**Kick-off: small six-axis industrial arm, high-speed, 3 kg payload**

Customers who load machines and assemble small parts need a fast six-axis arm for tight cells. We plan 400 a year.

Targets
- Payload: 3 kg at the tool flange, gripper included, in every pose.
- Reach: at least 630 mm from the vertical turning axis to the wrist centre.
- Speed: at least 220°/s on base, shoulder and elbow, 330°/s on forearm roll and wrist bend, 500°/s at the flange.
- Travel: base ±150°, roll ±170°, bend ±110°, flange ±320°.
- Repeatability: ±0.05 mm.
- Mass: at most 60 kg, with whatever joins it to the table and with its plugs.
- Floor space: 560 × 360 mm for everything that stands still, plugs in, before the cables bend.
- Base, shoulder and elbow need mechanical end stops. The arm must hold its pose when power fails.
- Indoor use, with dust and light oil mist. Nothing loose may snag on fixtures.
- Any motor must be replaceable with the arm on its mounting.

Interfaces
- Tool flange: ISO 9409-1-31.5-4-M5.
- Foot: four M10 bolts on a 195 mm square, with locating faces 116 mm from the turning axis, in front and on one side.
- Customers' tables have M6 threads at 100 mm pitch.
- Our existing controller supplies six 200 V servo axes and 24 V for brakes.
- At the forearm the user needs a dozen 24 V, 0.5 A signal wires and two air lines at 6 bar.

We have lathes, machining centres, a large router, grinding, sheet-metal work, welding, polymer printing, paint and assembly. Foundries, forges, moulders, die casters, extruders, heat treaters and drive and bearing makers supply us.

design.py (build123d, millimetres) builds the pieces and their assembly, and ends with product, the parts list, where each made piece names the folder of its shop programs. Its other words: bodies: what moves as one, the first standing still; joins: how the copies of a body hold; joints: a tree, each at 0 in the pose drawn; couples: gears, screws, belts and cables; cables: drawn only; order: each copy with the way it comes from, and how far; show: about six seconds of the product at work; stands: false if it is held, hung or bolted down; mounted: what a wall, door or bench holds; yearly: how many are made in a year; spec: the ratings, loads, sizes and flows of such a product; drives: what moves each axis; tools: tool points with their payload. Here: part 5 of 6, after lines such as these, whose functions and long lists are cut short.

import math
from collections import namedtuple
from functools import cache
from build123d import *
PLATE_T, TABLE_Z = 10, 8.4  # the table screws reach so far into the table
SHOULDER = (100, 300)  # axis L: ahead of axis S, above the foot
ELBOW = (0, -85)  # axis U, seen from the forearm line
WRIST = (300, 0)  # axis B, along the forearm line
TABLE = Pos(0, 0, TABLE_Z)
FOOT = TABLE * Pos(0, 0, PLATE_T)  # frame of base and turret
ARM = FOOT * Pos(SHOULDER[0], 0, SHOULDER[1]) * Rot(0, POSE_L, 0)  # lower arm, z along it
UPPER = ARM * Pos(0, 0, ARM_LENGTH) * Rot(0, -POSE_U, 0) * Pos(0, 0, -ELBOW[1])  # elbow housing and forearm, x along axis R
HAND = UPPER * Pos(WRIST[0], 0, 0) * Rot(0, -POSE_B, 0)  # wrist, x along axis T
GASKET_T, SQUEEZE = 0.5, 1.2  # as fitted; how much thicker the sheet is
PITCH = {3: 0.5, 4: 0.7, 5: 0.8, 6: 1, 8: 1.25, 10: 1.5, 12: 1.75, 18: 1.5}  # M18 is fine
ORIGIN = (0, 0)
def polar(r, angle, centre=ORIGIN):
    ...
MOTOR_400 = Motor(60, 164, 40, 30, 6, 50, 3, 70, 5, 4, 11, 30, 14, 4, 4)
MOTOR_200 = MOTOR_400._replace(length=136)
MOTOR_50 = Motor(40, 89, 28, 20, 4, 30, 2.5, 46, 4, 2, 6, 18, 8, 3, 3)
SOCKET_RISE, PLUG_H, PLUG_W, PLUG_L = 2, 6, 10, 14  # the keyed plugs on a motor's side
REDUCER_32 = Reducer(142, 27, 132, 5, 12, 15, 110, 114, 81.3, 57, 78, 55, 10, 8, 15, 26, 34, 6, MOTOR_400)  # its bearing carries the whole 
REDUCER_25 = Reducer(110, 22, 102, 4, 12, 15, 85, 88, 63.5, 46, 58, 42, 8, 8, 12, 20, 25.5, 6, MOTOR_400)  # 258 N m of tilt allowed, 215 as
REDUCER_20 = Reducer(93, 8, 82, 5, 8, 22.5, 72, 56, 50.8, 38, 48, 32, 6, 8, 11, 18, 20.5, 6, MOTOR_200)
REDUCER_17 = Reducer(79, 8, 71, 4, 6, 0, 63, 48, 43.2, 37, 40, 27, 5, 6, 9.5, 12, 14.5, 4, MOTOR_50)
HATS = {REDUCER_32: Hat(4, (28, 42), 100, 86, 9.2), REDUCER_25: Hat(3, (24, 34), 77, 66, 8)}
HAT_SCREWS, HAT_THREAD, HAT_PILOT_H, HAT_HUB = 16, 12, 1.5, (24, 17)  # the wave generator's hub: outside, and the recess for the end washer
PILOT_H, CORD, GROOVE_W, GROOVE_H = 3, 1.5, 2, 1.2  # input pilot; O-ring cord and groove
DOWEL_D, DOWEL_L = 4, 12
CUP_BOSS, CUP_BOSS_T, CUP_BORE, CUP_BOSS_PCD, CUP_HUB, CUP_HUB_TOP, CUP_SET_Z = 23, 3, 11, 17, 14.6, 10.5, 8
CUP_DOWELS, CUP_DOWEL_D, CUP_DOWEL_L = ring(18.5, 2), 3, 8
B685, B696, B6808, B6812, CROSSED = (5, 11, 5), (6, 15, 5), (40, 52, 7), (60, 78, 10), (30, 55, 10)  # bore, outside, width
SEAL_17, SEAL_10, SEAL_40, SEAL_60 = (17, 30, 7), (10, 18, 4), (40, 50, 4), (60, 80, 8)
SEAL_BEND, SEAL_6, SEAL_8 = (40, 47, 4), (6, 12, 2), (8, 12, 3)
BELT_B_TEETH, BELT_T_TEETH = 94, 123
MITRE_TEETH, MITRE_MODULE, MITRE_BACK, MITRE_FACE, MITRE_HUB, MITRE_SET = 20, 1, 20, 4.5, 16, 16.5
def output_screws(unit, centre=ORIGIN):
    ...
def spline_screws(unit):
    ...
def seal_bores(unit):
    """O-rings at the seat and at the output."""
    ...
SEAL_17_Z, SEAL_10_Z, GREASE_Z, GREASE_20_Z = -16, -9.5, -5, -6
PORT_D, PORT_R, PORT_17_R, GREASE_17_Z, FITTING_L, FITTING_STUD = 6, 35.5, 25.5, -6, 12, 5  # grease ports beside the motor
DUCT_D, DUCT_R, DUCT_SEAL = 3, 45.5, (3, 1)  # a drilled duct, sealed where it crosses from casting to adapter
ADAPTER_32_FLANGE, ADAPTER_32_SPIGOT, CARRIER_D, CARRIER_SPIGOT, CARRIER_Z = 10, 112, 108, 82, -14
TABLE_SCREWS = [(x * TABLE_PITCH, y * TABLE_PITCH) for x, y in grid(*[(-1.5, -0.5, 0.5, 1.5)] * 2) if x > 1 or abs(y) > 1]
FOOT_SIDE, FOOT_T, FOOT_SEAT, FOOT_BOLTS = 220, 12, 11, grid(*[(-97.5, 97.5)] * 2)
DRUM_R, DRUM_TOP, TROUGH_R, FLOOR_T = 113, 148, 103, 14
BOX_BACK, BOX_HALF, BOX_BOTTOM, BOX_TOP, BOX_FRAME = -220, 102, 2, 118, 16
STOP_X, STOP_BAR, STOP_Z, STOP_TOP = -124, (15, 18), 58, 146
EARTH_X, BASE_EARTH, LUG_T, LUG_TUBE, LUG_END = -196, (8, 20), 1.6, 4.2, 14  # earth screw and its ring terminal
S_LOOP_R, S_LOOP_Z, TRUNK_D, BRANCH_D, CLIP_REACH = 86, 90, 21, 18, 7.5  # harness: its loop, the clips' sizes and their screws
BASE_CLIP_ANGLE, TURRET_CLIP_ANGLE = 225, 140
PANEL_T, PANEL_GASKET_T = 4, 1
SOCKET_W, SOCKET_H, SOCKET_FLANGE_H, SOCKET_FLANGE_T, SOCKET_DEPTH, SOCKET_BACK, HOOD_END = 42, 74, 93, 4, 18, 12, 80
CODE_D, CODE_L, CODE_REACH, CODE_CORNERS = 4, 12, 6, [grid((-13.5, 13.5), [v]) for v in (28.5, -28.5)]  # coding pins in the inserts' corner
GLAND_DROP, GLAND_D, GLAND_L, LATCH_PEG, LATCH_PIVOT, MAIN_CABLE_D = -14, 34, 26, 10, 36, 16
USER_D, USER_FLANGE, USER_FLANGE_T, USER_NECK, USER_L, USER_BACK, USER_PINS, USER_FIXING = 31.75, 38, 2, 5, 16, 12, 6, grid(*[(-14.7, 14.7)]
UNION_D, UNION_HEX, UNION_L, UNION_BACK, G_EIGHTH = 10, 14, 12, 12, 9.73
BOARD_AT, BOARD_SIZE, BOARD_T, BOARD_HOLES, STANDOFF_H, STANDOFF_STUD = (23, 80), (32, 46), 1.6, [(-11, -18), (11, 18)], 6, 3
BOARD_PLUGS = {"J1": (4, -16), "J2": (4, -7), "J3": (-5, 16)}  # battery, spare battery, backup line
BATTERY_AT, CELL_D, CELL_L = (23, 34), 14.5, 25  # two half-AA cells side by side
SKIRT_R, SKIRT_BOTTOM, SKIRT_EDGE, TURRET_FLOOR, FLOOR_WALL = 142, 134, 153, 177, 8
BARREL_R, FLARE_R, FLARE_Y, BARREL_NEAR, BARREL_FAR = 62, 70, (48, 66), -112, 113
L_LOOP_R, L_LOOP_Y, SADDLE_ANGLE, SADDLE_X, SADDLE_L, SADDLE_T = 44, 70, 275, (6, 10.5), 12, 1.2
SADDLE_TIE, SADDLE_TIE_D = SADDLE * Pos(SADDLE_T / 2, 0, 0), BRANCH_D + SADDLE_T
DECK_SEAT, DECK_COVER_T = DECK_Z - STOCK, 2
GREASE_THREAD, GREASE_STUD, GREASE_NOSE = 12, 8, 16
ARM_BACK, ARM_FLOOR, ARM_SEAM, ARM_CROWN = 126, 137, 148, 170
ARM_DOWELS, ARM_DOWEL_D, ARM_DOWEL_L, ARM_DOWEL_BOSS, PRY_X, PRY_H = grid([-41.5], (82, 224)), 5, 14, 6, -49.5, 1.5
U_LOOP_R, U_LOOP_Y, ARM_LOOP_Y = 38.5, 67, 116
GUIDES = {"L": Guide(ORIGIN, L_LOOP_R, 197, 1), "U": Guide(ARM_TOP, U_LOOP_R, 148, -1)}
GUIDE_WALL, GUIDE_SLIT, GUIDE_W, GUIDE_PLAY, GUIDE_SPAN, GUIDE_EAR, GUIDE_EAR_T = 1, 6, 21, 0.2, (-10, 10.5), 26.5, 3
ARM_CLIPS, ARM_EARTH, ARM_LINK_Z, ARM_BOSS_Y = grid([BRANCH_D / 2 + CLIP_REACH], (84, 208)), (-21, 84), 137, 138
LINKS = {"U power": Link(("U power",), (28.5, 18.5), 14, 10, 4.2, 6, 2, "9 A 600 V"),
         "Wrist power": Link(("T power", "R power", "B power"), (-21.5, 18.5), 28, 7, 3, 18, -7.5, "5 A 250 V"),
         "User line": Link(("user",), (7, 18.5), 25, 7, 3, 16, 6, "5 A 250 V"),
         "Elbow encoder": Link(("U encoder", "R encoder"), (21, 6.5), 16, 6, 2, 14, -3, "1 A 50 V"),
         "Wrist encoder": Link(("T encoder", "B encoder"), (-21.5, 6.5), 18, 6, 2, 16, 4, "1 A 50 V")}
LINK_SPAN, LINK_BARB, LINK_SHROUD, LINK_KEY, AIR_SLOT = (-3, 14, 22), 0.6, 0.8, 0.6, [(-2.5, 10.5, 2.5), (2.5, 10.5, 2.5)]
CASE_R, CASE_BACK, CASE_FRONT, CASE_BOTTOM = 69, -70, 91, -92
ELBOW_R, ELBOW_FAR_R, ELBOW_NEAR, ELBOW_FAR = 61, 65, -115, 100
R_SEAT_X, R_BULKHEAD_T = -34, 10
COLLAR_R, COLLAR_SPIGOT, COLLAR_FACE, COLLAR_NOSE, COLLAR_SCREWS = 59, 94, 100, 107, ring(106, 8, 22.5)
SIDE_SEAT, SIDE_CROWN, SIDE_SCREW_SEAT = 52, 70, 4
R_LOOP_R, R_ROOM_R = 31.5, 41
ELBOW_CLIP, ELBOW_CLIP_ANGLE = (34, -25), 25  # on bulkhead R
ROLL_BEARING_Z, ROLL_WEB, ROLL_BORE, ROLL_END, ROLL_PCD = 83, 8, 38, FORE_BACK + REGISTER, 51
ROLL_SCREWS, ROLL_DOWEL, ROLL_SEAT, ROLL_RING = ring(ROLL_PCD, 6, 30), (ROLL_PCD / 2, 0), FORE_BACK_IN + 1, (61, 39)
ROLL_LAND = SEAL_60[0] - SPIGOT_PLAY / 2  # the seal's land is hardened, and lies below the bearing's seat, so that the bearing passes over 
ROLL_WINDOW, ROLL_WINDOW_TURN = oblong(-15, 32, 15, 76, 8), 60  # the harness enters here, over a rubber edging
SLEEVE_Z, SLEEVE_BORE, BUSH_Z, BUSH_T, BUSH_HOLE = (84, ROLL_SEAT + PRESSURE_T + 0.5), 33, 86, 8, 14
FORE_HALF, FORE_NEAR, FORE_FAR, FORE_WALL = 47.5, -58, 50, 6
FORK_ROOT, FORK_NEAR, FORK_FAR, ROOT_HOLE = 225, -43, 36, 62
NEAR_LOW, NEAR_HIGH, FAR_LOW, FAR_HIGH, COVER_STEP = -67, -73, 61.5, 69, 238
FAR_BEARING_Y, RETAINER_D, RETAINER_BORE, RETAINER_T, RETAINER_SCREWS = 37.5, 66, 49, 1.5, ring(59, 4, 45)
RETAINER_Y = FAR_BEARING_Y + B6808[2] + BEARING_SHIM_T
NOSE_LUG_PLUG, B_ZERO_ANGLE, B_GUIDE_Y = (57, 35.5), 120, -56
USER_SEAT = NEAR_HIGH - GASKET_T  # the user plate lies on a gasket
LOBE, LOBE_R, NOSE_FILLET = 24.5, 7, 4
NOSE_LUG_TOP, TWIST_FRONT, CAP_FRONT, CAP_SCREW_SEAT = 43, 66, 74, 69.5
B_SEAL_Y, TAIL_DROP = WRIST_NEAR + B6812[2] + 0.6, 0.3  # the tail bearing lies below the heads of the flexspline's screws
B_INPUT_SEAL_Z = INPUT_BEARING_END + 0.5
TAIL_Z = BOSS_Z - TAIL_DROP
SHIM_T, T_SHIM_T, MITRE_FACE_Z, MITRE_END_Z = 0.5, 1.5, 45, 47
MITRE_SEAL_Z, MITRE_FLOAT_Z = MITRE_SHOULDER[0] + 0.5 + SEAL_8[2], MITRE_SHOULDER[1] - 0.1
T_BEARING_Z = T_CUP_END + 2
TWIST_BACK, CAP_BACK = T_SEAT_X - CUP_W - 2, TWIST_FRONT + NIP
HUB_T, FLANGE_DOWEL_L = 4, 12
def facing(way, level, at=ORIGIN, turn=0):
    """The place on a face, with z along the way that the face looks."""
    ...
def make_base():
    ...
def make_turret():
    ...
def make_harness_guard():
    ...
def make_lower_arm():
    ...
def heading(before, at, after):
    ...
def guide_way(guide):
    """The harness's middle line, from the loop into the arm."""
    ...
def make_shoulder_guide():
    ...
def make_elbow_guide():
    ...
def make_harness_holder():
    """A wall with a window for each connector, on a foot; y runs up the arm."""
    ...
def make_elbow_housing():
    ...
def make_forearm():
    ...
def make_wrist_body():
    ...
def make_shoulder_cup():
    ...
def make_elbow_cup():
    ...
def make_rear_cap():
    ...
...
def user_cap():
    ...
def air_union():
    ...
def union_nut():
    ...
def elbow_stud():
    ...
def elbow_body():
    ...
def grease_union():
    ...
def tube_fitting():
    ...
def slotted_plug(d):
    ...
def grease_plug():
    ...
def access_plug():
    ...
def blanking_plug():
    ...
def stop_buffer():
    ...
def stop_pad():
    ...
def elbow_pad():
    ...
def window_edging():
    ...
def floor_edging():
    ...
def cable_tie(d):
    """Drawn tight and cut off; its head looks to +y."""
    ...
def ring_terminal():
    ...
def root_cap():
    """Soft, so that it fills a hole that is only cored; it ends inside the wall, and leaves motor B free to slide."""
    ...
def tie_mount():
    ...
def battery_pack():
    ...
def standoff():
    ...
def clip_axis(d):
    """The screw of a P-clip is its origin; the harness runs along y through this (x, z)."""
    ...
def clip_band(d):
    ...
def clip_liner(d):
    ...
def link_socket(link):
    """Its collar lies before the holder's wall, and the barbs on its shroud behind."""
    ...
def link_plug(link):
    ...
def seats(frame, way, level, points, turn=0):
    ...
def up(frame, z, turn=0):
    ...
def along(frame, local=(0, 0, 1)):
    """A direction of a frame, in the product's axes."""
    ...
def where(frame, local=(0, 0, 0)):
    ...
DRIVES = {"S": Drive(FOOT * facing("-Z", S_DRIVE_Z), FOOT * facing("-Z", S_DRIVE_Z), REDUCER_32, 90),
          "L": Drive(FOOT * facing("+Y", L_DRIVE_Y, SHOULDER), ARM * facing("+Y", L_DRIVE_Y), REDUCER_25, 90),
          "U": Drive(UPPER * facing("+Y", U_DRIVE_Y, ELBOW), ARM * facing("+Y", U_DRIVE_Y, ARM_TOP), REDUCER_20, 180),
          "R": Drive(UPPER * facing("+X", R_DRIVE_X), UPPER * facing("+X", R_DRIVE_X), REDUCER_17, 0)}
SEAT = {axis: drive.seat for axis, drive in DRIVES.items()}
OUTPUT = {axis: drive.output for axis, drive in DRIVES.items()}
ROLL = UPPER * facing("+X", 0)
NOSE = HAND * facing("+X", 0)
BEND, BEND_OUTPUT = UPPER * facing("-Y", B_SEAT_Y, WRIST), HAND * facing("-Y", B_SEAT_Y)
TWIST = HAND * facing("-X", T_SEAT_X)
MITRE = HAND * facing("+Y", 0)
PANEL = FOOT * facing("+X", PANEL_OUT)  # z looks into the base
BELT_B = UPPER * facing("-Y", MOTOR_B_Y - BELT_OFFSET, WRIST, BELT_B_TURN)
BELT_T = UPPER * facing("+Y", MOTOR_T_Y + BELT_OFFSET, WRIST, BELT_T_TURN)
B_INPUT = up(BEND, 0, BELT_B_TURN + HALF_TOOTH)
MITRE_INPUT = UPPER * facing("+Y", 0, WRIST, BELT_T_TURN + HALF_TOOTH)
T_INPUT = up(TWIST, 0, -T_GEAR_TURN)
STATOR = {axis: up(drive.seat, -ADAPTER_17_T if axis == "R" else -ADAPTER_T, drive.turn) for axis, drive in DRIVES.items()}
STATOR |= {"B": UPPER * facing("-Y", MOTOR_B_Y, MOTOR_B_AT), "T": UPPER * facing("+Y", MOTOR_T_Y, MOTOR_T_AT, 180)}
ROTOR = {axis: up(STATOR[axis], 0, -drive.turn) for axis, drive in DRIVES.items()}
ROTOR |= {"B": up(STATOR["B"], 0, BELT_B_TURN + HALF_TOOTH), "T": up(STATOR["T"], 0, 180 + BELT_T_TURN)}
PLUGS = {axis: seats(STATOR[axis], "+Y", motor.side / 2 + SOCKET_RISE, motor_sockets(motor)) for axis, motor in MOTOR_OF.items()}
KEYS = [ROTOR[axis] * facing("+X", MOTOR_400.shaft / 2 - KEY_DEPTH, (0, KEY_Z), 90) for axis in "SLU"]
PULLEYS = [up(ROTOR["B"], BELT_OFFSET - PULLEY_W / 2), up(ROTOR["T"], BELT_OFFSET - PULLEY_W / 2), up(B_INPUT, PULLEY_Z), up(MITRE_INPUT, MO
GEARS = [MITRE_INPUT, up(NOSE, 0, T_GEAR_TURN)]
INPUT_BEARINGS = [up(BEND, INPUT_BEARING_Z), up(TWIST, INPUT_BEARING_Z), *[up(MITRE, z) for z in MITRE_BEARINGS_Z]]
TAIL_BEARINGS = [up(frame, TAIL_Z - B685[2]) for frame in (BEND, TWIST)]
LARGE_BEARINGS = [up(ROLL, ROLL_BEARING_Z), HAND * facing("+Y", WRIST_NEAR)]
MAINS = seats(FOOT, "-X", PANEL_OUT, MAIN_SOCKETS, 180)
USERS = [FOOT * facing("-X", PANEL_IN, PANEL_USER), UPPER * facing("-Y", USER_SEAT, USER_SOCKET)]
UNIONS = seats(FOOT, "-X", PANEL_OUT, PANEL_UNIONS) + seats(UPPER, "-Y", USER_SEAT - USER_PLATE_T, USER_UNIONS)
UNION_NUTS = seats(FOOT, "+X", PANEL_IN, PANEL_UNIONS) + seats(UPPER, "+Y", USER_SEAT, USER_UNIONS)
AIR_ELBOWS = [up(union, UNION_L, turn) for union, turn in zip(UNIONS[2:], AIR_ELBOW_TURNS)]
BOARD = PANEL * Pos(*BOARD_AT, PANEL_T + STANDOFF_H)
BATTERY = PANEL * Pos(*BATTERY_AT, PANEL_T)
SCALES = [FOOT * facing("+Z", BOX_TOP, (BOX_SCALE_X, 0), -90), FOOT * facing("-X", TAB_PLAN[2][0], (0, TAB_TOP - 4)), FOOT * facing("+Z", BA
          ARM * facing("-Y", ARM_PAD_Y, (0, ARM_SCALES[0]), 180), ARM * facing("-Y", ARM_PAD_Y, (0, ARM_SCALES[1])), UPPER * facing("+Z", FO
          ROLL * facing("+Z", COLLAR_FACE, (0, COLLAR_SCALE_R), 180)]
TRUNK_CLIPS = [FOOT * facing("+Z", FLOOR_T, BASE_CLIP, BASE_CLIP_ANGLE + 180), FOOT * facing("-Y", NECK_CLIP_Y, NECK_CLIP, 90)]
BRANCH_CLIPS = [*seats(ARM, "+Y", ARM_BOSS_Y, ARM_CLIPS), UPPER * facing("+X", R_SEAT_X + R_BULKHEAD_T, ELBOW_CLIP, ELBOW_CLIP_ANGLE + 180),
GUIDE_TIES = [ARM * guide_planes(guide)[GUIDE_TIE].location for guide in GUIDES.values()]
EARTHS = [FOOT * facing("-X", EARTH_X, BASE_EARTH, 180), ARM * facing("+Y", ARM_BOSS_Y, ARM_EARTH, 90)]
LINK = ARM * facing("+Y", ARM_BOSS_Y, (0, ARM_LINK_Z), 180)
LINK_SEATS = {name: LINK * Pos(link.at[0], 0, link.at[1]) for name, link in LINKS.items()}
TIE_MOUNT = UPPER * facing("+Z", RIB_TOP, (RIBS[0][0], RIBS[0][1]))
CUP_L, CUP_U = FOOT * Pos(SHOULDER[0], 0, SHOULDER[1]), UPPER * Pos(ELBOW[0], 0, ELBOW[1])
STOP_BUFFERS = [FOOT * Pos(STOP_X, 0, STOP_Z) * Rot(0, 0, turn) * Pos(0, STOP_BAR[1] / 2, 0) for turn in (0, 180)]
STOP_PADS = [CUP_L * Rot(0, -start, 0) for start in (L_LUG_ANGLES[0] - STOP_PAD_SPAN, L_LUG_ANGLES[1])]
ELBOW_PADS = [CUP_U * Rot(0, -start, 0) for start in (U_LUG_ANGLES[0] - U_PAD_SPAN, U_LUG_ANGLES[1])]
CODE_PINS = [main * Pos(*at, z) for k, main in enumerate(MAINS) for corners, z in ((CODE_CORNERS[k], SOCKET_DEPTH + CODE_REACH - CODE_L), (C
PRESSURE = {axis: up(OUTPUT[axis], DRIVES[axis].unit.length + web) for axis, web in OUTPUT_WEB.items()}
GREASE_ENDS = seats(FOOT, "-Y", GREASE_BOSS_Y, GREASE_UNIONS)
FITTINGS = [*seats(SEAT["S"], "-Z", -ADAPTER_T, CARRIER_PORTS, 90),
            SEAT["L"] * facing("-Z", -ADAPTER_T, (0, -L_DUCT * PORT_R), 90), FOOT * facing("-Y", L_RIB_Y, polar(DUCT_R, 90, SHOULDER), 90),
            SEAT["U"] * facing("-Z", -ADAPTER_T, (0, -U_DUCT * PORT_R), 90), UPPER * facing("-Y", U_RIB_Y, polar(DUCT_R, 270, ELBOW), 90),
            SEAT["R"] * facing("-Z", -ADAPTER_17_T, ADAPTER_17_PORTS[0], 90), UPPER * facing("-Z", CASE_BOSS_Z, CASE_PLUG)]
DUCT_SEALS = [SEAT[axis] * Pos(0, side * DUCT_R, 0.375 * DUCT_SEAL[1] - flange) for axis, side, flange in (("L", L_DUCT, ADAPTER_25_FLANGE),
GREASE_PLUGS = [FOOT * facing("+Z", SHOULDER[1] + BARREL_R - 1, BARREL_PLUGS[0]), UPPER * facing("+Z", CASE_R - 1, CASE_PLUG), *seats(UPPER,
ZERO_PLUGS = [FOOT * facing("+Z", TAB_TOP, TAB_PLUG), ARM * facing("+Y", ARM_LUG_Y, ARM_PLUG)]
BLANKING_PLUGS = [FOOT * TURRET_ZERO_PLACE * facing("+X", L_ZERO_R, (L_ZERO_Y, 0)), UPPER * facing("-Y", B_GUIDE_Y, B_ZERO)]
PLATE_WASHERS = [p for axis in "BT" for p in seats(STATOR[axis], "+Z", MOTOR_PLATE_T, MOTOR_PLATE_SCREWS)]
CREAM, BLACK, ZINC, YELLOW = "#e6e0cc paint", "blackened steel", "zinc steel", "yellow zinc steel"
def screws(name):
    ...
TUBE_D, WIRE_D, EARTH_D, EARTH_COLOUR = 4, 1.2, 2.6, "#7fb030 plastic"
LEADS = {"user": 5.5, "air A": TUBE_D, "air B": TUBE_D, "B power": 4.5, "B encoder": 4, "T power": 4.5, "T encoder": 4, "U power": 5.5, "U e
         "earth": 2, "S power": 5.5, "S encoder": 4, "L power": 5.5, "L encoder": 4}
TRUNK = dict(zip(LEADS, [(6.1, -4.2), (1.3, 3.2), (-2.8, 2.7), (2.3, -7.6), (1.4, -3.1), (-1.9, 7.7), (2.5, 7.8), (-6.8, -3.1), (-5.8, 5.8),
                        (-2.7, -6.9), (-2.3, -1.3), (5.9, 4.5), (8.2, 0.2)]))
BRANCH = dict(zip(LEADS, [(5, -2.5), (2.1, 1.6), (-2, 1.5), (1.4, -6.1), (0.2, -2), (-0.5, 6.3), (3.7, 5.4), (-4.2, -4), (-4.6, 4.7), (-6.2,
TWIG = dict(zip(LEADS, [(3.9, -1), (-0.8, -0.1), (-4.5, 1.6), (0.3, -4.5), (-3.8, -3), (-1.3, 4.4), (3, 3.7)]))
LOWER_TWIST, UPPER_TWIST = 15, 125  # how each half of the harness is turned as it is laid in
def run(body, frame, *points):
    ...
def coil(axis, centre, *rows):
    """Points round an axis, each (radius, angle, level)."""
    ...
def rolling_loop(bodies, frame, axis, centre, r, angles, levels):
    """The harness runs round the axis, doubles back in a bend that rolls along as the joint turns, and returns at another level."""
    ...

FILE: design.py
def lane(name, twist, *stretches):
    """One lead's points beside the middle line of the bundle, as far as it stays in it. A stretch is (stations, lanes)."""
    route = [(station, lanes) for stations, lanes in stretches for station in stations]
    points, side, out = [station[1] for station, _ in route], Vector(0.3, 0.5, 0.8), []
    for k, ((body, p, *given), lanes) in enumerate(route):
        way = given[0] if given else heading(points[k - 1] if k else 2 * p - points[1], p, points[k + 1] if k + 1 < len(points) else 2 * p - points[-2])
        side = (side - way * side.dot(way)).normalized()
        if name in lanes:
            place = Vector(*lanes[name]).rotate(Axis.Z, twist)
            out.append((body, p + side * place.X + way.cross(side) * place.Y, way))
    return out


def cable(finish, d, *stations):
    """A station is (body, point), or (body, point, direction)."""
    ways = [s[2] if len(s) > 2 else heading(stations[k - 1][1], s[1], stations[k + 1][1]) for k, s in enumerate(stations)]
    return {"d": d, "finish": finish, "through": [[s[0], [round(v, 2) for v in s[1]], [round(v, 3) for v in way]] for s, way in zip(stations, ways)]}


def terminal(body, frame, point, way):
    return body, Vector(where(frame, point)), Vector(along(frame, way))


TRUNK_Z, BRANCH_Z = clip_axis(TRUNK_D)[1], clip_axis(BRANCH_D)[1]
ARM_RUN_Y = ARM_BOSS_Y + BRANCH_Z
ELBOW_RUN = [(R_SEAT_X + R_BULKHEAD_T + BRANCH_Z, *polar(s, ELBOW_CLIP_ANGLE + 90, polar(-clip_axis(BRANCH_D)[0], ELBOW_CLIP_ANGLE, ELBOW_CLIP))) for s in (-8, 0, 8)]
FLOOR_RUN = [(*polar(s, TURRET_CLIP_ANGLE + 90, polar(S_LOOP_R, TURRET_CLIP_ANGLE)), TURRET_FLOOR + BRANCH_Z) for s in (7, 0, -7)]
PANEL_SLACK = [(-165, 0, 69), (-156, 37, 76), (-151, 61, 62), (-147, 64, 44), (-140, 48, 26), (-134, 24, 25), (-119, -4, 30)]  # lets the panel come off for a new battery
# The user line and the air tubes start at the far side of the panel; each doubles back in a bight of its own, and joins the bundle at its second point.
PANEL_BIGHTS = {"user": [(-189, 47, 92), (-191, 22, 103), (-195, -1, 106), (-184, -23, 102), (-157, -21, 89), (-152, -14, 86)],
                "air A": [(-161, 31, 28), (-156, 23, 33), (-149, 11, 57), (-152, 20, 73)], "air B": [(-195, 63, 44), (-182, 26, 44), (-177, 18, 53), (-160, 24, 71)]}
S_RUN = (run("base", FOOT, *PANEL_SLACK, (-101, -24, 30), (-80, -41, 28))
         + rolling_loop(("base", "turret"), FOOT, "Z", ORIGIN, S_LOOP_R, (BASE_CLIP_ANGLE, 370, 265), (FLOOR_T + TRUNK_Z, S_LOOP_Z))
         + run("turret", FOOT, *coil("Z", ORIGIN, (S_LOOP_R, 246, 97), (S_LOOP_R, 227, 119), (S_LOOP_R, 214, 146))))
L_RUN = (run("turret", FOOT, *coil("Z", ORIGIN, (S_LOOP_R, 198, 172), (S_LOOP_R, 178, 186), (S_LOOP_R, 160, TURRET_FLOOR + BRANCH_Z)), *FLOOR_RUN,
             (-47, 67.5, 189), (-30, 69, 191.5), (-12, 68.5, 196), (14, 68.5, 207), (38, 69, 224), (62, 69.5, 241), (81, 69.7, 252))
         + rolling_loop(("turret", "lower arm"), FOOT, "Y", SHOULDER, L_LOOP_R, (SADDLE_ANGLE - 5, 400, 295), (L_LOOP_Y, ARM_LOOP_Y))
         + run("lower arm", ARM, *guide_way(GUIDES["L"]), (-17, 152.5, 38), (-4, 150, 60), (0, ARM_RUN_Y, 77), (0, ARM_RUN_Y, 88)))
# Loop U winds against the lift of the forearm: over the whole range its bend rolls away from the guide's strand, and never reaches its own entry.
U_RUN = (run("lower arm", ARM, (0, ARM_RUN_Y, 204), (0, ARM_RUN_Y, 214), (-5, 151, 236), (-16, 154, 258), *guide_way(GUIDES["U"])[::-1])
         + rolling_loop(("lower arm", "elbow"), UPPER, "Y", ELBOW, U_LOOP_R, (160, 20, 70), (ARM_LOOP_Y, U_LOOP_Y))
         + run("elbow", UPPER, (0, 64.5, -43.5), (-9, 58.5, -35.5), *ELBOW_RUN, (-11.5, 43, 4), (-10.5, 42.5, 15)))
R_RUN = (run("elbow", UPPER, (-1, 33, 36), (8, 23, 40), (27, 15, 43), (53, 11, 44))
         + rolling_loop(("elbow", "forearm"), UPPER, "X", ORIGIN, R_LOOP_R, (112, 228, 122), (71, 27))
         + run("forearm", UPPER, *coil("X", ORIGIN, (31.5, 92, 31.5), (27, 66, 42), (16, 50, 55)), (74, 1, 1), (BUSH_Z, 0, 0), (BUSH_Z + BUSH_T, 0, 0), (115, 0, 7)))
# Where each lead goes once it has left the bundle.
BRANCHES = {
    "S power": [(-80, -30, 172), (-76, -14, 200), (-60, 2, 219)], "S encoder": [(-80, -30, 175), (-76, -18, 216), (-60, -8, 250)],
    "L power": [(-76, -36, 172), (-66, -40, 200), (-42, -56, 228), (0, -67, 245), (32, -68, 254), (52, -73, 276), (61, -90, 300)],
    "L encoder": [(-78, -36, 172), (-69, -42, 202), (-45, -60, 225), (0, -69, 240), (36, -69, 250), (56, -72, 270), (63, -88, 289), (65, -116, 294)],
    "U power": [(-13, 28, 36), (-13, 0, 44), (-13, -30, 33), (-11, -43, 6), (-6, -42, -22), (2, -52, -42)],
    "U encoder": [(-17, 28, 36), (-17, 0, 44), (-17, -30, 33), (-16, -43, 6), (-13, -42, -22), (-9, -52, -42), (-6, -76, -50)],
    "R power": [(-11, 30, 38), (-11, 4, 48), (-17, -20, 47), (-33, -31, 41), (-58, -28, 38), (-82, -12, 28)],
    "R encoder": [(-14, 31, 41), (-14, 4, 52), (-19, -18, 50), (-34, -27, 45), (-58, -22, 42), (-82, -2, 31), (-104, 6, 25)],
    "B power": [(132, 2, 17), (152, 6, 22), (169, 10, 14)], "B encoder": [(132, 0, 17), (160, -1, 26), (186, 1, 26), (200, 13, 17)],
    "T power": [(131, 6, 15), (146, 7, 14)], "T encoder": [(130, -2, 14), (142, -11, 15)],
    # A bight over the wrist motors lets the user plate, or the near cover with it, come off far enough to be connected.
    "user": [(149, 18, 15), (160, 22, 18), (182, 19, 26), (192, 4, 32), (181, -26, 37), (171, -34, 37), (149, -48, 25), (145, -52, 14), (145, -55, 4)],
    "air A": [(137, 4, 26), (145, 9, 31), (172, 15, 38), (186, 1, 36), (177, -22, 30), (168, -28, 28), (159, -33, 26)],
    "air B": [(131, 4, 19), (138, 10, 24), (182, 22, 38), (197, 5, 34), (180, -27, 25), (173, -34, 23)],
}


def source(name):
    """The lead's start behind the connector panel."""
    if name == "user":
        start = terminal("base", USERS[0], (0, 0, -USER_PINS), (0, 0, -1))
    elif name.startswith("air"):
        start = terminal("base", UNIONS["AB".index(name[-1])], (0, 0, -UNION_BACK), (0, 0, -1))
    else:
        start = terminal("base", MAINS[name.endswith("encoder")], (0, 9 * (2.5 - "SLURBT".index(name[0])), -SOCKET_BACK), (0, 0, -1))
    return start


def target(name):
    if name == "user":
        return terminal("forearm", USERS[1], (0, -3, -USER_PINS), (0, -0.6, 0.8))
    if name.startswith("air"):
        return terminal("forearm", UNIONS[2 + "AB".index(name[-1])], (0, 0, -UNION_BACK), (0, 0, 1))
    plug, body = PLUGS[name[0]][name.endswith("encoder")], {"S": "turret", "L": "turret", "U": "elbow", "R": "elbow"}.get(name[0], "forearm")
    if name[0] == "S":
        return terminal(body, plug, (0, 0, PLUG_H), (0, 0, -1))
    if name == "B power":
        return terminal(body, plug, (-PLUG_W / 2, 0, PLUG_H / 2), (1, 0, 0))
    return terminal(body, plug, (0, -PLUG_L / 2, PLUG_H / 2), (0, 1, 0))


def link_ends(name):
    """Where a lead meets the two faces of its connector in the lower arm."""
    if name.startswith("air"):
        u, v, _ = AIR_SLOT["AB".index(name[-1])]
    else:
        link = next(link for link in LINKS.values() if name in link.leads)
        u, v = link.at[0] + link.w * ((link.leads.index(name) + 0.5) / len(link.leads) - 0.5), link.at[1]
    return [terminal("lower arm", LINK, (u, y, v), (0, 1, 0)) for y in LINK_SPAN[::2]]


def leads(name):
    """S and L are wired straight from the panel, and the air tubes run in one length; all other leads are parted in the lower arm."""
    finish = "blue plastic" if name.startswith("air") else "grey rubber" if name.endswith("encoder") else "black rubber"
    bight = run("base", FOOT, *PANEL_BIGHTS.get(name, ()))
    lower, end = [source(name), *bight, *lane(name, LOWER_TWIST, (S_RUN, TRUNK), (L_RUN, BRANCH))[1 if bight else 0:]], target(name)
    if name[0] in "SL":
        return [cable(finish, LEADS[name], *lower, *run("turret", FOOT, *BRANCHES[name]), end)]
    socket, plug = link_ends(name)
    halves = [*lower, socket], [plug, *lane(name, UPPER_TWIST, (U_RUN, BRANCH), (R_RUN, TWIG)), *run(end[0], UPPER, *BRANCHES[name]), end]
    return [cable(finish, LEADS[name], *stations) for stations in ([sum(halves, [])] if name.startswith("air") else halves)]

def grease_tubes():
    """From the two unions to the carrier of motor S; from the castings of L, U and R to their adapters."""
    mouth = lambda body, k, way: terminal(body, FITTINGS[k], (0, 0, FITTING_L), (0, 0, way))
    ways = [(0, -60, 194), (0, -42.5, 187), (0, -35.5, 170)], [(8, -62, 229), (30, -46, 222), (44, -18, 212), (43, 16, 198), (24, 40, 180), (5, 40, 158)]
    for k, (union, way) in enumerate(zip(GREASE_ENDS, ways)):
        yield cable("white plastic", TUBE_D, terminal("turret", union, (0, 0, -GREASE_STUD), (0, 0, -1)), *run("turret", FOOT, *way), mouth("turret", k, -1))
    for body, frame, k, way in (("turret", FOOT, 2, coil("Y", SHOULDER, (46, 74, -76), (47, 40, -80), (47, 0, -72), (47, -40, -58), (42, -75, -40))),
                                ("elbow", UPPER, 4, coil("Y", ELBOW, (46, 288, -69), (47, 322, -74), (47, 0, -65), (47, 40, -52), (42, 75, -34))),
                                ("elbow", UPPER, 6, [(-67, 8, 30), (-76, 25, 24), (-83, 31, 6), (-92, 22, -18), (-86, 6, -27)])):
        yield cable("white plastic", TUBE_D, mouth(body, k + 1, 1), *run(body, frame, *way), mouth(body, k, -1))


def earth_wires():
    """For the two links that carry no motor: each has a wire of its own, in one length from an earth terminal of the power socket."""
    lug = lambda body, place: terminal(body, place, (LUG_END, 0, LUG_TUBE / 2), (-1, 0, 0))
    pin = lambda v: terminal("base", MAINS[0], (0, v, -SOCKET_BACK), (0, 0, -1))
    yield cable(EARTH_COLOUR, EARTH_D, pin(-30), *run("base", FOOT, (-192, -68, 30), (-168, -70, 27), (-152, -56, 22), (-164, -40, 19), (-188, -26, 19)), lug("base", EARTHS[0]))
    yield cable(EARTH_COLOUR, LEADS["earth"], pin(30), *lane("earth", LOWER_TWIST, (S_RUN, TRUNK), (L_RUN, BRANCH))[:-3], lug("lower arm", EARTHS[1]))


def backup_wires():
    """Battery to board, and board to the backup pins of the encoder socket."""
    for finish, pin in (("red plastic", 0), ("black plastic", 2.5)):
        pad = lambda plug, way: terminal("base", BOARD, (BOARD_PLUGS[plug][0] + pin, BOARD_PLUGS[plug][1], BOARD_T), (0, 0, way))
        yield cable(finish, WIRE_D, terminal("base", BATTERY, (6 + pin, CELL_L / 2, 10), (0, 1, 0)), *run("base", BOARD, (5 + pin, -26, 11), (4 + pin, -19, 17)), pad("J1", -1))
        yield cable(finish, WIRE_D, pad("J3", 1), *run("base", BOARD, (pin - 11, 15, 16), (pin - 42, 8, 16)), terminal("base", MAINS[1], (6 - pin, 27, -SOCKET_BACK), (0, 0, 1)))


if __name__ == "__main__":
    assembly = Compound(children=[
        TABLE * make_adapter_plate(),  # Adapter plate-1
        FOOT * make_base(),  # Base-1
        FOOT * make_turret(),  # Turret-1
        CUP_L * make_shoulder_cup(),  # Shoulder cup-1
        FOOT * Pos(0, 0, DECK_SEAT + GASKET_T) * make_turret_cover(),  # Turret cover-1
        ARM * make_lower_arm(),  # Lower arm-1
        ARM * make_lower_arm_cover(),  # Lower arm cover-1
        UPPER * make_elbow_housing(),  # Elbow housing-1
        CUP_U * make_elbow_cup(),  # Elbow cup-1
        UPPER * make_rear_cap(),  # Rear cap-1
        UPPER * make_side_cover(),  # Side cover-1
        CUP_U * facing("+Y", ELBOW_FAR) * make_elbow_ring(),  # Elbow ring-1
        ROLL * make_roll_collar(),  # Roll collar-1
        up(ROLL, 0, ROLL_WINDOW_TURN) * make_roll_shaft(),  # Roll shaft-1
        ROLL * make_cable_sleeve(),  # Cable sleeve-1
        up(ROLL, BUSH_Z) * make_harness_bush(),  # Harness bush-1
        UPPER * make_forearm(),  # Forearm-1
        UPPER * make_near_forearm_cover(),  # Near forearm cover-1
        UPPER * make_far_forearm_cover(),  # Far forearm cover-1
        UPPER * facing("-Y", USER_SEAT) * make_user_plate(),  # User plate-1
        HAND * make_wrist_body(),  # Wrist body-1
        NOSE * make_twist_housing(),  # Twist housing-1
        NOSE * make_wrist_cap(),  # Wrist cap-1
        NOSE * make_output_hub(),  # Output hub-1
        NOSE * make_tool_flange(),  # Tool flange-1
        BEND * make_bend_housing(),  # Bend housing-1
        MITRE * make_mitre_housing(),  # Mitre housing-1
        MITRE_INPUT * make_mitre_shaft(),  # Mitre shaft-1
        UPPER * facing("+Y", RETAINER_Y, WRIST) * make_bearing_retainer(),  # Bearing retainer-1
        UPPER * facing("-Y", RETAINER_Y, WRIST) * make_bearing_shim(),  # Bearing shim-1
        TWIST * make_input_cap(),  # Input cap-1
        BEND * make_b_input_cap(),  # B input cap-1
        *[place * make_input_shaft() for place in (B_INPUT, T_INPUT)],  # Input shaft
        *[STATOR[axis] * make_motor_plate() for axis in "BT"],  # Motor plate
        SEAT["S"] * make_motor_adapter_32(),  # Motor adapter 32-1
        SEAT["S"] * make_motor_carrier(),  # Motor carrier-1
        SEAT["L"] * make_motor_adapter_25(),  # Motor adapter 25-1
        SEAT["U"] * make_motor_adapter_20(),  # Motor adapter 20-1
        SEAT["R"] * make_motor_adapter_17(),  # Motor adapter 17-1
        OUTPUT["S"] * make_output_flange_32(),  # Output flange 32-1
        OUTPUT["L"] * make_output_flange_25(),  # Output flange 25-1
        *[SEAT[axis] * make_seal_sleeve_17() for axis in "SLU"],  # Large seal sleeve
        SEAT["R"] * make_seal_sleeve_10(),  # Small seal sleeve-1
        *[up(SEAT[axis], hub_end(DRIVES[axis].unit)) * make_end_washer_16() for axis in "SLU"],  # Large end washer
        up(SEAT["R"], hub_end(REDUCER_17)) * make_end_washer_10(),  # Small end washer-1
        PRESSURE["S"] * make_pressure_ring_32(),  # Pressure ring 32-1
        PRESSURE["L"] * make_pressure_ring_25(),  # Pressure ring 25-1
        PRESSURE["U"] * make_pressure_ring_20(),  # Pressure ring 20-1
        up(ROLL, ROLL_SEAT) * make_roll_pressure_ring(),  # Roll pressure ring-1
        FOOT * facing("+X", STOP_X - STOP_BAR[0] / 2, (0, STOP_Z)) * make_stop_bar(),  # Stop bar-1
        CUP_L * make_harness_guard(),  # Harness guard-1
        ARM * make_shoulder_guide(),  # Shoulder guide-1
        ARM * make_elbow_guide(),  # Elbow guide-1
        LINK * make_harness_holder(),  # Harness holder-1
        PANEL * make_connector_panel(),  # Connector panel-1
        BOARD * make_battery_board(),  # Battery board-1
        BATTERY * make_battery_holder(),  # Battery holder-1
        *[place * make_scale_plate() for place in SCALES],  # Scale plate
        FOOT * facing("+X", BOX_BACK - PANEL_GASKET_T / 2) * make_panel_gasket(),  # Panel gasket-1
        FOOT * facing("+Z", DECK_SEAT + GASKET_T / 2) * make_turret_gasket(),  # Turret gasket-1
        CUP_L * facing("-Y", BARREL_NEAR - GASKET_T / 2) * make_shoulder_gasket(),  # Shoulder gasket-1
        CUP_U * facing("-Y", ELBOW_NEAR - GASKET_T / 2) * make_elbow_gasket(),  # Elbow gasket-1
        UPPER * facing("+X", CASE_BACK - GASKET_T / 2) * make_rear_gasket(),  # Rear gasket-1
        UPPER * facing("-Y", SIDE_SEAT + GASKET_T / 2) * make_side_gasket(),  # Side gasket-1
        *[UPPER * facing("-Y", y) * make_forearm_gasket() for y in (FORE_NEAR - GASKET_T / 2, FORE_FAR + GASKET_T / 2)],  # Forearm gasket
        UPPER * facing("-Y", NEAR_HIGH - GASKET_T / 2) * make_user_gasket(),  # User gasket-1
        *[STATOR[axis] * motor_stator(MOTOR_400) for axis in "SL"],  # 400 W motor stator
        *[STATOR[axis] * motor_brake(MOTOR_400) for axis in "SL"],  # 400 W motor brake
        *[STATOR[axis] * motor_encoder(MOTOR_400) for axis in "SL"],  # 400 W motor encoder
        *[ROTOR[axis] * motor_rotor(MOTOR_400) for axis in "SL"],  # 400 W motor rotor
        *[place * motor_plug() for axis in "SL" for place in PLUGS[axis]],  # 400 W motor plug
        STATOR["U"] * motor_stator(MOTOR_200),  # 200 W motor stator-1
        STATOR["U"] * motor_brake(MOTOR_200),  # 200 W motor brake-1
        STATOR["U"] * motor_encoder(MOTOR_200),  # 200 W motor encoder-1
        ROTOR["U"] * motor_rotor(MOTOR_200),  # 200 W motor rotor-1
        *[place * motor_plug() for place in PLUGS["U"]],  # 200 W motor plug
        *[STATOR[axis] * motor_stator(MOTOR_50) for axis in "RBT"],  # 50 W motor stator
        *[STATOR[axis] * motor_brake(MOTOR_50) for axis in "RBT"],  # 50 W motor brake
        *[STATOR[axis] * motor_encoder(MOTOR_50) for axis in "RBT"],  # 50 W motor encoder
        *[ROTOR[axis] * motor_rotor(MOTOR_50) for axis in "RBT"],  # 50 W motor rotor
        *[place * motor_plug() for axis in "RBT" for place in PLUGS[axis]],  # 50 W motor plug
        SEAT["S"] * hat_housing(REDUCER_32),  # Reducer 32 housing-1
        SEAT["S"] * hat_flexspline(REDUCER_32),  # Reducer 32 flexspline-1
        OUTPUT["S"] * hat_output(REDUCER_32),  # Reducer 32 output-1
        SEAT["S"] * unit_wave_generator(REDUCER_32),  # Reducer 32 wave generator-1
        up(SEAT["S"], GROOVE_H / 2) * o_ring(seal_bores(REDUCER_32)[0]),  # Reducer 32 seat O-ring-1
        up(OUTPUT["S"], HATS[REDUCER_32].spline[1] - GROOVE_H / 2) * o_ring(HATS[REDUCER_32].seal),  # Reducer 32 spline O-ring-1
        up(OUTPUT["S"], REDUCER_32.length - GROOVE_H / 2) * o_ring(seal_bores(REDUCER_32)[1]),  # Reducer 32 output O-ring-1
        SEAT["L"] * hat_housing(REDUCER_25),  # Reducer 25 housing-1
        SEAT["L"] * hat_flexspline(REDUCER_25),  # Reducer 25 flexspline-1
        OUTPUT["L"] * hat_output(REDUCER_25),  # Reducer 25 output-1
        SEAT["L"] * unit_wave_generator(REDUCER_25),  # Reducer 25 wave generator-1
        up(SEAT["L"], GROOVE_H / 2) * o_ring(seal_bores(REDUCER_25)[0]),  # Reducer 25 seat O-ring-1
        up(OUTPUT["L"], HATS[REDUCER_25].spline[1] - GROOVE_H / 2) * o_ring(HATS[REDUCER_25].seal),  # Reducer 25 spline O-ring-1
        up(OUTPUT["L"], REDUCER_25.length - GROOVE_H / 2) * o_ring(seal_bores(REDUCER_25)[1]),  # Reducer 25 output O-ring-1
        SEAT["U"] * unit_housing(REDUCER_20),  # Reducer 20 housing-1
        OUTPUT["U"] * unit_flexspline(REDUCER_20),  # Reducer 20 flexspline-1
        OUTPUT["U"] * unit_output(REDUCER_20),  # Reducer 20 output-1
        SEAT["U"] * unit_wave_generator(REDUCER_20),  # Reducer 20 wave generator-1
        up(SEAT["U"], GROOVE_H / 2) * o_ring(seal_bores(REDUCER_20)[0]),  # Reducer 20 seat O-ring-1
        up(OUTPUT["U"], REDUCER_20.length - GROOVE_H / 2) * o_ring(seal_bores(REDUCER_20)[1]),  # Reducer 20 output O-ring-1
        SEAT["R"] * unit_housing(REDUCER_17),  # Reducer 17 housing-1
        OUTPUT["R"] * unit_flexspline(REDUCER_17),  # Reducer 17 flexspline-1
        OUTPUT["R"] * unit_output(REDUCER_17),  # Reducer 17 output-1
        SEAT["R"] * unit_wave_generator(REDUCER_17),  # Reducer 17 wave generator-1
        up(SEAT["R"], GROOVE_H / 2) * o_ring(seal_bores(REDUCER_17)[0]),  # Reducer 17 seat O-ring-1
        up(OUTPUT["R"], REDUCER_17.length - GROOVE_H / 2) * o_ring(seal_bores(REDUCER_17)[1]),  # Reducer 17 output O-ring-1
        BEND * cup_circular_spline(),  # B circular spline-1
        BEND_OUTPUT * cup_flexspline(),  # B flexspline-1
        B_INPUT * cup_wave_generator(),  # B wave generator-1
        TWIST * cup_circular_spline(),  # T circular spline-1
        TWIST * cup_flexspline(),  # T flexspline-1
        T_INPUT * cup_wave_generator(),  # T wave generator-1
        *[place * parallel_key() for place in KEYS],  # Parallel key
        *[up(SEAT[axis], SEAL_17_Z) * shaft_seal(SEAL_17) for axis in "SLU"],  # Large input seal
        up(SEAT["R"], SEAL_10_Z) * shaft_seal(SEAL_10),  # Small input seal-1
        ROLL * facing("-Z", COLLAR_NOSE) * shaft_seal((ROLL_LAND, *SEAL_60[1:])),  # Roll seal-1
        NOSE * facing("-Z", CAP_FRONT) * shaft_seal(SEAL_40),  # Flange seal-1
        HAND * facing("+Y", B_SEAL_Y) * shaft_seal(SEAL_BEND),  # Bend seal-1
        BEND * facing("-Z", B_INPUT_SEAL_Z + SEAL_6[2]) * shaft_seal(SEAL_6),  # B input seal-1
        MITRE * facing("-Z", MITRE_SEAL_Z) * shaft_seal(SEAL_8),  # Mitre seal-1
        up(SEAT["S"], CARRIER_Z + GROOVE_H / 2) * o_ring(CARRIER_SPIGOT),  # Carrier O-ring-1
        up(NOSE, CAP_BACK - GROOVE_H / 2) * o_ring(CROSSED[1]),  # Flange O-ring-1
        *[place * o_ring(*DUCT_SEAL) for place in DUCT_SEALS],  # Duct O-ring
        *[OUTPUT[axis] * Pos(DRIVES[axis].unit.dowel_r, 0, DRIVES[axis].unit.length - DOWEL_L / 2) * dowel(DOWEL_D, DOWEL_L) for axis in "SLUR"],  # Dowel
        *[place * dowel(ARM_DOWEL_D, ARM_DOWEL_L) for place in seats(ARM, "+Y", ARM_SEAM - ARM_DOWEL_L / 2, ARM_DOWELS)],  # Cover dowel
        *[place * dowel(CUP_DOWEL_D, CUP_DOWEL_L) for place in seats(BEND_OUTPUT, "+Z", TAIL_Z - CUP_DOWEL_L, CUP_DOWELS)],  # Wrist dowel
        *[place * dowel(CUP_DOWEL_D, FLANGE_DOWEL_L) for place in seats(TWIST, "+Z", TAIL_Z - FLANGE_DOWEL_L, CUP_DOWELS)],  # Flange dowel
        up(ROLL, ROLL_END - DOWEL_L / 2) * Pos(*ROLL_DOWEL) * dowel(DOWEL_D, DOWEL_L),  # Forearm dowel-1
        *[place * stop_buffer() for place in STOP_BUFFERS],  # Stop buffer
        *[place * stop_pad() for place in STOP_PADS],  # Stop pad
        *[place * elbow_pad() for place in ELBOW_PADS],  # Elbow pad
        *[place * inner_ring(B6812) for place in LARGE_BEARINGS],  # Large bearing inner ring
        *[place * outer_ring(B6812) for place in LARGE_BEARINGS],  # Large bearing outer ring
        up(MITRE, FAR_BEARING_Y) * inner_ring(B6808),  # Fork bearing inner ring-1
        up(MITRE, FAR_BEARING_Y) * outer_ring(B6808),  # Fork bearing outer ring-1
        up(NOSE, T_BEARING_Z) * crossed_inner_ring(),  # Flange bearing inner ring-1
        up(NOSE, T_BEARING_Z) * crossed_outer_ring(),  # Flange bearing outer ring-1
        *[place * inner_ring(B696) for place in INPUT_BEARINGS],  # Input bearing inner ring
        *[place * outer_ring(B696) for place in INPUT_BEARINGS],  # Input bearing outer ring
        *[place * inner_ring(B685) for place in TAIL_BEARINGS],  # Tail bearing inner ring
        *[place * outer_ring(B685) for place in TAIL_BEARINGS],  # Tail bearing outer ring
        *[place * pulley(rims=False) for place in PULLEYS[:2]],  # Motor pulley
        *[place * pulley(rims=True) for place in PULLEYS[2:]],  # Pulley
        BELT_B * belt(BELT_B_TEETH),  # B belt-1
        BELT_T * belt(BELT_T_TEETH),  # T belt-1
        *[place * mitre_gear() for place in GEARS],  # Mitre gear
        *[up(MITRE, z) * plain_ring(6.03, 12, SHIM_T) for z in (MITRE_BACK, MITRE_END_Z)],  # Mitre shim
        up(NOSE, MITRE_BACK) * plain_ring(6.03, 12, T_SHIM_T),  # Twist shim-1
        *[place * main_socket() for place in MAINS],  # Main socket
        *[up(place, SOCKET_DEPTH) * main_seal() for place in MAINS],  # Main plug seal
        *[place * main_hood() for place in MAINS],  # Main plug hood
        *[place * main_latch() for place in MAINS],  # Main plug latch
        *[place * Pos(0, GLAND_DROP, HOOD_END) * main_gland() for place in MAINS],  # Main plug gland
        *[place * Pos(0, GLAND_DROP, HOOD_END) * main_cable_end() for place in MAINS],  # Main plug cable
        *[place * dowel(CODE_D, CODE_L) for place in CODE_PINS],  # Coding pin
        *[place * user_socket() for place in USERS],  # User socket
        *[place * user_cap() for place in USERS],  # User cap
        *[place * air_union() for place in UNIONS],  # Air union
        *[place * union_nut() for place in UNION_NUTS],  # Union nut
        *[place * elbow_stud() for place in AIR_ELBOWS],  # Air elbow stud
        *[place * elbow_body() for place in AIR_ELBOWS],  # Air elbow body
        *[place * grease_union() for place in GREASE_ENDS],  # Grease union
        *[place * tube_fitting() for place in FITTINGS],  # Grease fitting
        *[place * grease_plug() for place in GREASE_PLUGS],  # Grease plug
        *[place * slotted_plug(8) for place in ZERO_PLUGS],  # Zeroing plug
        HAND * facing("-Y", -LOBE - LOBE_R, NOSE_LUG_PLUG) * slotted_plug(6),  # Wrist zeroing plug-1
        *[place * blanking_plug() for place in BLANKING_PLUGS],  # Blanking plug
        *[PRESSURE[axis] * access_plug() for axis in "LU"],  # Access plug
        up(ROLL, 0, ROLL_WINDOW_TURN) * window_edging(),  # Window edging-1
        FOOT * floor_edging(),  # Floor edging-1
        CUP_L * SADDLE_TIE * cable_tie(SADDLE_TIE_D),  # Guard tie-1
        *[place * cable_tie(BRANCH_D + 2 * GUIDE_WALL + GUIDE_PLAY) for place in GUIDE_TIES],  # Guide tie
        UPPER * facing("+X", FORK_ROOT) * root_cap(),  # Root cap-1
        TIE_MOUNT * tie_mount(),  # Tie mount-1
        BATTERY * battery_pack(),  # Battery pack-1
        *[place * standoff() for place in seats(BOARD, "+Z", -STANDOFF_H, BOARD_HOLES)],  # Standoff
        *[place * clip_band(TRUNK_D) for place in TRUNK_CLIPS],  # Trunk clip band
        *[place * clip_liner(TRUNK_D) for place in TRUNK_CLIPS],  # Trunk clip liner

        *[place * clip_band(BRANCH_D) for place in BRANCH_CLIPS],  # Branch clip band
        *[place * clip_liner(BRANCH_D) for place in BRANCH_CLIPS],  # Branch clip liner
        *[place * ring_terminal() for place in EARTHS],  # Earth terminal
        LINK_SEATS["U power"] * link_socket(LINKS["U power"]),  # U power socket-1
        LINK_SEATS["U power"] * link_plug(LINKS["U power"]),  # U power plug-1
        LINK_SEATS["Wrist power"] * link_socket(LINKS["Wrist power"]),  # Wrist power socket-1
        LINK_SEATS["Wrist power"] * link_plug(LINKS["Wrist power"]),  # Wrist power plug-1
        LINK_SEATS["User line"] * link_socket(LINKS["User line"]),  # User line socket-1
        LINK_SEATS["User line"] * link_plug(LINKS["User line"]),  # User line plug-1
        LINK_SEATS["Elbow encoder"] * link_socket(LINKS["Elbow encoder"]),  # Elbow encoder socket-1
        LINK_SEATS["Elbow encoder"] * link_plug(LINKS["Elbow encoder"]),  # Elbow encoder plug-1
        LINK_SEATS["Wrist encoder"] * link_socket(LINKS["Wrist encoder"]),  # Wrist encoder socket-1
        LINK_SEATS["Wrist encoder"] * link_plug(LINKS["Wrist encoder"]),  # Wrist encoder plug-1
        *[place * plain_ring(*WASHER[6]) for place in seats(TABLE, "+Z", PLATE_T, TABLE_SCREWS)],  # Table washer
        *[place * plain_ring(*WASHER[10]) for place in seats(FOOT, "+Z", FOOT_SEAT, FOOT_BOLTS)],  # Foot washer
        *[place * spring_washer() for place in seats(FOOT, "+Z", FOOT_SEAT + WASHER[10][2], FOOT_BOLTS)],  # Foot spring washer
        *[place * plain_ring(*WASHER[4]) for place in PLATE_WASHERS],  # Motor plate washer
        *screws("Table screw"),  # Table screw
        *screws("Foot bolt"),  # Foot bolt
        *screws("Panel screw"),  # Panel screw
        *screws("Main socket screw"),  # Main socket screw
        *screws("Panel socket screw"),  # Panel socket screw
        *screws("Board screw"),  # Board screw
        *screws("Battery holder screw"),  # Battery holder screw
        *screws("Base scale screw"),  # Base scale screw
        *screws("Base clip screw"),  # Base clip screw
        *screws("Base earth screw"),  # Base earth screw
        *screws("S output screw"),  # S output screw
        *screws("S spline screw"),  # S spline screw
        *screws("L spline screw"),  # L spline screw
        *screws("S reducer screw"),  # S reducer screw
        *screws("L reducer screw"),  # L reducer screw
        *screws("S motor screw"),  # S motor screw
        *screws("L motor screw"),  # L motor screw
        *screws("Carrier screw"),  # Carrier screw
        *screws("L port plug"),  # L port plug
        *screws("Inlet plug"),  # Inlet plug
        *screws("Barrel screw"),  # Barrel screw
        *screws("Shoulder cup screw"),  # Shoulder cup screw
        *screws("Turret cover screw"),  # Turret cover screw
        *screws("Turret scale screw"),  # Turret scale screw
        *screws("Turret clip screw"),  # Turret clip screw
        *screws("Neck clip screw"),  # Neck clip screw
        *screws("Guard screw"),  # Guard screw
        *screws("L output screw"),  # L output screw
        *screws("U output screw"),  # U output screw
        *screws("Arm cover screw"),  # Arm cover screw
        *screws("Arm scale screw"),  # Arm scale screw
        *screws("Arm clip screw"),  # Arm clip screw
        *screws("Guide screw"),  # Guide screw
        *screws("Arm earth screw"),  # Arm earth screw
        *screws("Harness socket screw"),  # Harness socket screw
        *screws("U adapter screw"),  # U adapter screw
        *screws("U reducer screw"),  # U reducer screw
        *screws("U motor screw"),  # U motor screw
        *screws("U port plug"),  # U port plug
        *screws("R reducer screw"),  # R reducer screw
        *screws("R motor screw"),  # R motor screw
        *screws("R port plug"),  # R port plug
        *screws("R outlet plug"),  # R outlet plug
        *screws("Collar scale screw"),  # Collar scale screw
        *screws("Ring screw"),  # Ring screw
        *screws("Collar screw"),  # Collar screw
        *screws("Elbow cup screw"),  # Elbow cup screw
        *screws("Rear cap screw"),  # Rear cap screw
        *screws("Side cover screw"),  # Side cover screw
        *screws("Elbow clip screw"),  # Elbow clip screw
        *screws("Tie mount screw"),  # Tie mount screw
        *screws("R output screw"),  # R output screw
        *screws("Forearm screw"),  # Forearm screw
        *screws("Bend housing screw"),  # Bend housing screw
        *screws("B spline screw"),  # B spline screw
        *screws("Retainer screw"),  # Retainer screw
        *screws("B motor screw"),  # B motor screw
        *screws("T motor screw"),  # T motor screw
        *screws("B plate screw"),  # B plate screw
        *screws("T plate screw"),  # T plate screw
        *screws("Near cover screw"),  # Near cover screw
        *screws("Far cover screw"),  # Far cover screw
        *screws("User plate screw"),  # User plate screw
        *screws("User socket screw"),  # User socket screw
        *screws("Forearm scale screw"),  # Forearm scale screw
        *screws("B flexspline screw"),  # B flexspline screw
        *screws("Wrist grease plug"),  # Wrist grease plug
        *screws("Mitre housing screw"),  # Mitre housing screw
        *screws("T spline screw"),  # T spline screw
        *screws("Wrist screw"),  # Wrist screw
        *screws("T flexspline screw"),  # T flexspline screw
        *screws("S end screw"),  # S end screw
        *screws("L end screw"),  # L end screw
        *screws("U end screw"),  # U end screw
        *screws("R end screw"),  # R end screw
        *screws("B motor pulley screw"),  # B motor pulley screw
        *screws("T motor pulley screw"),  # T motor pulley screw
        *screws("B input pulley screw"),  # B input pulley screw
        *screws("Mitre pulley screw"),  # Mitre pulley screw
        *screws("B hub screw"),  # B hub screw
        *screws("T hub screw"),  # T hub screw
        *screws("Mitre gear screw"),  # Mitre gear screw
        *screws("T gear screw"),  # T gear screw
    ])


# ================================================================ Product
def made(folder, material, finish, **more):
    return {"folder": folder, "material": material, "finish": finish, **more}


def bought(name, material, finish, grams, *threads, **more):
    return {"bought": name, "material": material, "finish": finish, "grams": grams, **({"threads": list(threads)} if threads else {}), **more}


def thread(male, d, start, end, pitch=None):
    point = lambda p: list(p) if isinstance(p, tuple) else [0, 0, p]
    return {"male": male, "d": d, "pitch": pitch or PITCH[d], "from": point(start), "to": point(end)}


def set_thread(z, r):
    return thread(False, 3, (B696[0] / 2, 0, z), (r, 0, z))


def motor_pieces(name, motor, rating, grams):
    sold = f"AC servo motor {rating}, 200 V, 3000 rpm rated and 5000 at most, with 24 V brake, absolute encoder and plugs"
    end = thread(False, motor.end_screw, motor.shaft_l, motor.shaft_l - 3 * motor.end_screw)
    return {f"{name} stator": bought(sold, "steel", "black paint", 0.5 * grams), f"{name} brake": bought(sold, "steel", "black paint", 0.23 * grams),
            f"{name} encoder": bought(sold, "aluminium", "#a3241c plastic", 0.07 * grams), f"{name} rotor": bought(sold, "steel", "bright steel", 0.2 * grams, end),
            f"{name} plug": bought(sold, "PA6", "grey plastic", 4)}


def unit_pieces(size, unit, rating, grams):
    hat, name = HATS.get(unit), f"Reducer {size}"
    sold = f"strain wave reducer, {'hat ' if hat else ''}unit size {size} with crossed roller bearing, {rating}"
    seals = dict(zip(("seat", "output"), seal_bores(unit)))
    if hat:
        shares, seals["spline"] = (0.48, 0.08, 0.32, 0.12), hat.seal
        holes = [thread(False, unit.screw, (*at, hat.spline[0]), (*at, hat.spline[0] - HAT_THREAD)) for at in spline_screws(unit)]
    else:
        shares = 0.63, 0.03, 0.27, 0.07
        holes = [thread(False, unit.out_screw, (*at, unit.length), (*at, unit.length - unit.out_depth)) for at in output_screws(unit)]
    return {f"{name} housing": bought(sold, "bearing steel" if hat else "cast iron", "grey steel", shares[0] * grams), f"{name} flexspline": bought(sold, "alloy steel", "bright steel", shares[1] * grams),
            f"{name} output": bought(sold, "bearing steel", "bright steel", shares[2] * grams, *holes), f"{name} wave generator": bought(sold, "bearing steel", "bright steel", shares[3] * grams),
            **{f"{name} {place} O-ring": {"bought": f"ORING {bore}x{CORD}"} for place, bore in seals.items()}}


def cup_pieces(axis, rating):
    sold = f"strain wave reducer, cup component set 14, {rating}"
    return {f"{axis} circular spline": bought(sold, "cast iron", "grey steel", 45), f"{axis} flexspline": bought(sold, "alloy steel", "bright steel", 18),
            f"{axis} wave generator": bought(sold, "bearing steel", "bright steel", 27, set_thread(CUP_SET_Z, CUP_HUB / 2))}


def bearing_pieces(name, sold, grams=None):
    return {f"{name} {ring_name} ring": bought(sold, "bearing steel", "bright steel", share * grams) if grams else {"bought": sold} for ring_name, share in (("inner", 0.41), ("outer", 0.59))}


def seal_piece(seal, grams, compound="nbr"):
    return bought("rotary shaft seal {} x {} x {}, type A, {}".format(*seal, compound), "rubber", "black rubber", grams)


def clip_pieces(name, d):
    sold = f"harness clamp for a {d} mm bundle, rubber-lined steel, one M5 screw"
    return {f"{name} band": bought(sold, "zinc steel", "zinc steel", 8), f"{name} liner": bought(sold, "rubber", "black rubber", 2)}


def link_pieces(name, link):
    sold = f"keyed wire-to-wire connector, 2 rows at {link.pitch} mm pitch, {link.poles} poles, {link.rating}, snap-in panel socket"
    return {f"{name} {half}": bought(sold, "PA6", "white plastic", round(link.w * link.h / area, 1)) for half, area in (("socket", 45), ("plug", 65))}


# The castings are ordered from the foundry in temper T6, and are machined after that.
CASTING, BAR, STEEL, SHEET = "aluminium A356", "aluminium 6061-T6", "steel C45", "steel DC01"
MAIN_CONNECTOR = "heavy-duty rectangular connector size 10B, 42 poles, 10 A 250 V, socket with latched hood, gland and coding pins"
AIR_ELBOW = "push-in elbow G1/8, 6 mm tube, swivelling, 10 bar, small body"
PIECES = {
    **{name: made(name.lower().replace(" ", "_"), CASTING, CREAM) for name in (
        "Base", "Turret", "Shoulder cup", "Lower arm", "Lower arm cover", "Elbow housing", "Elbow cup", "Rear cap", "Side cover", "Forearm", "Near forearm cover", "Far forearm cover", "Wrist body")},
    **{name: made(name.lower().replace(" ", "_"), BAR, CREAM) for name in ("Elbow ring", "Roll collar", "Twist housing", "Wrist cap")},
    **{name: made(name.lower().replace(" ", "_"), BAR, "aluminium") for name in ("Motor adapter 32", "Motor carrier", "Motor adapter 25", "Motor adapter 20", "Motor adapter 17", "Bend housing", "Mitre housing", "Input cap", "B input cap")},
    **{name: made(name.lower().replace(" ", "_"), STEEL, "bright steel") for name in (
        "Roll shaft", "Input shaft", "Mitre shaft", "Output hub", "Tool flange", "Output flange 32", "Output flange 25", "Pressure ring 32", "Pressure ring 25", "Pressure ring 20", "Roll pressure ring")},
    **{f"{name} gasket": made(f"{name.lower()}_gasket", "rubber NBR", "black rubber") for name in ("Panel", "Turret", "Shoulder", "Elbow", "Rear", "Side", "Forearm", "User")},
    "Large seal sleeve": made("seal_sleeve_17", STEEL, "bright steel"),
    "Small seal sleeve": made("seal_sleeve_10", STEEL, "bright steel"),
    "Large end washer": made("end_washer_16", STEEL, "bright steel"),
    "Small end washer": made("end_washer_10", STEEL, "bright steel"),
    "Cable sleeve": made("cable_sleeve", "acetal (POM)", "white plastic"),
    "Harness bush": made("harness_bush", "rubber NBR", "black rubber"),
    "Adapter plate": made("adapter_plate", "mild steel S235", "grey steel"),
    "Connector panel": made("connector_panel", SHEET, YELLOW),
    "Turret cover": made("turret_cover", "aluminium 5052-H32", CREAM),
    "User plate": made("user_plate", SHEET, CREAM),
    "Motor plate": made("motor_plate", "mild steel S235", ZINC),
    "Bearing retainer": made("bearing_retainer", "stainless steel 304", "stainless steel"),
    "Bearing shim": made("bearing_shim", "stainless steel 304", "stainless steel"),
    "Stop bar": made("stop_bar", "wear steel 450 HB", BLACK),
    "Harness guard": made("harness_guard", "PA12", "white plastic"),
    "Harness holder": made("harness_holder", "PA12", "white plastic"),
    "Shoulder guide": made("shoulder_guide", "PA12", "white plastic"),
    "Elbow guide": made("elbow_guide", "PA12", "white plastic"),
    "Scale plate": made("scale_plate", "stainless steel 304", "stainless steel"),
    "Battery holder": made("battery_holder", "galvanised steel DX51D", ZINC),
    "Battery board": made("battery_board", "FR4", "green plastic"),
    **motor_pieces("400 W motor", MOTOR_400, "400 W, 1.27 N m", 2200),
    **motor_pieces("200 W motor", MOTOR_200, "200 W, 0.64 N m", 1600),
    **motor_pieces("50 W motor", MOTOR_50, "50 W, 0.16 N m", 700),
    **unit_pieces(32, REDUCER_32, "100 to 1, 137 N m", 2940),
    **unit_pieces(25, REDUCER_25, "120 to 1, 87 N m", 1310),
    **unit_pieces(20, REDUCER_20, "100 to 1, 52 N m", 980),
    **unit_pieces(17, REDUCER_17, "80 to 1, 22 N m", 680),
    **cup_pieces("B", "80 to 1, 7.8 N m"),
    **cup_pieces("T", "50 to 1, 5.4 N m"),
    **bearing_pieces("Large bearing", "thin section bearing 60 x 78 x 10, radial, 2RS contact seals, 11.4 kN", 100),
    **bearing_pieces("Fork bearing", "thin section bearing 40 x 52 x 7, radial, 2RS contact seals, 3.4 kN", 32),
    **bearing_pieces("Flange bearing", "crossed roller bearing 30 x 55 x 10, split outer ring, 8.36 kN", 120),
    **bearing_pieces("Input bearing", "BEARING 696"),
    **bearing_pieces("Tail bearing", "BEARING 685"),
    **clip_pieces("Trunk clip", TRUNK_D),
    **clip_pieces("Branch clip", BRANCH_D),
    "Large input seal": seal_piece(SEAL_17, 7.4, "fkm"),
    "Small input seal": seal_piece(SEAL_10, 1.5, "fkm"),
    "Roll seal": seal_piece(SEAL_60, 30),
    "Flange seal": seal_piece(SEAL_40, 5),
    "Bend seal": seal_piece(SEAL_BEND, 4),
    "B input seal": seal_piece(SEAL_6, 0.4, "fkm"),
    "Mitre seal": seal_piece(SEAL_8, 0.4, "fkm"),
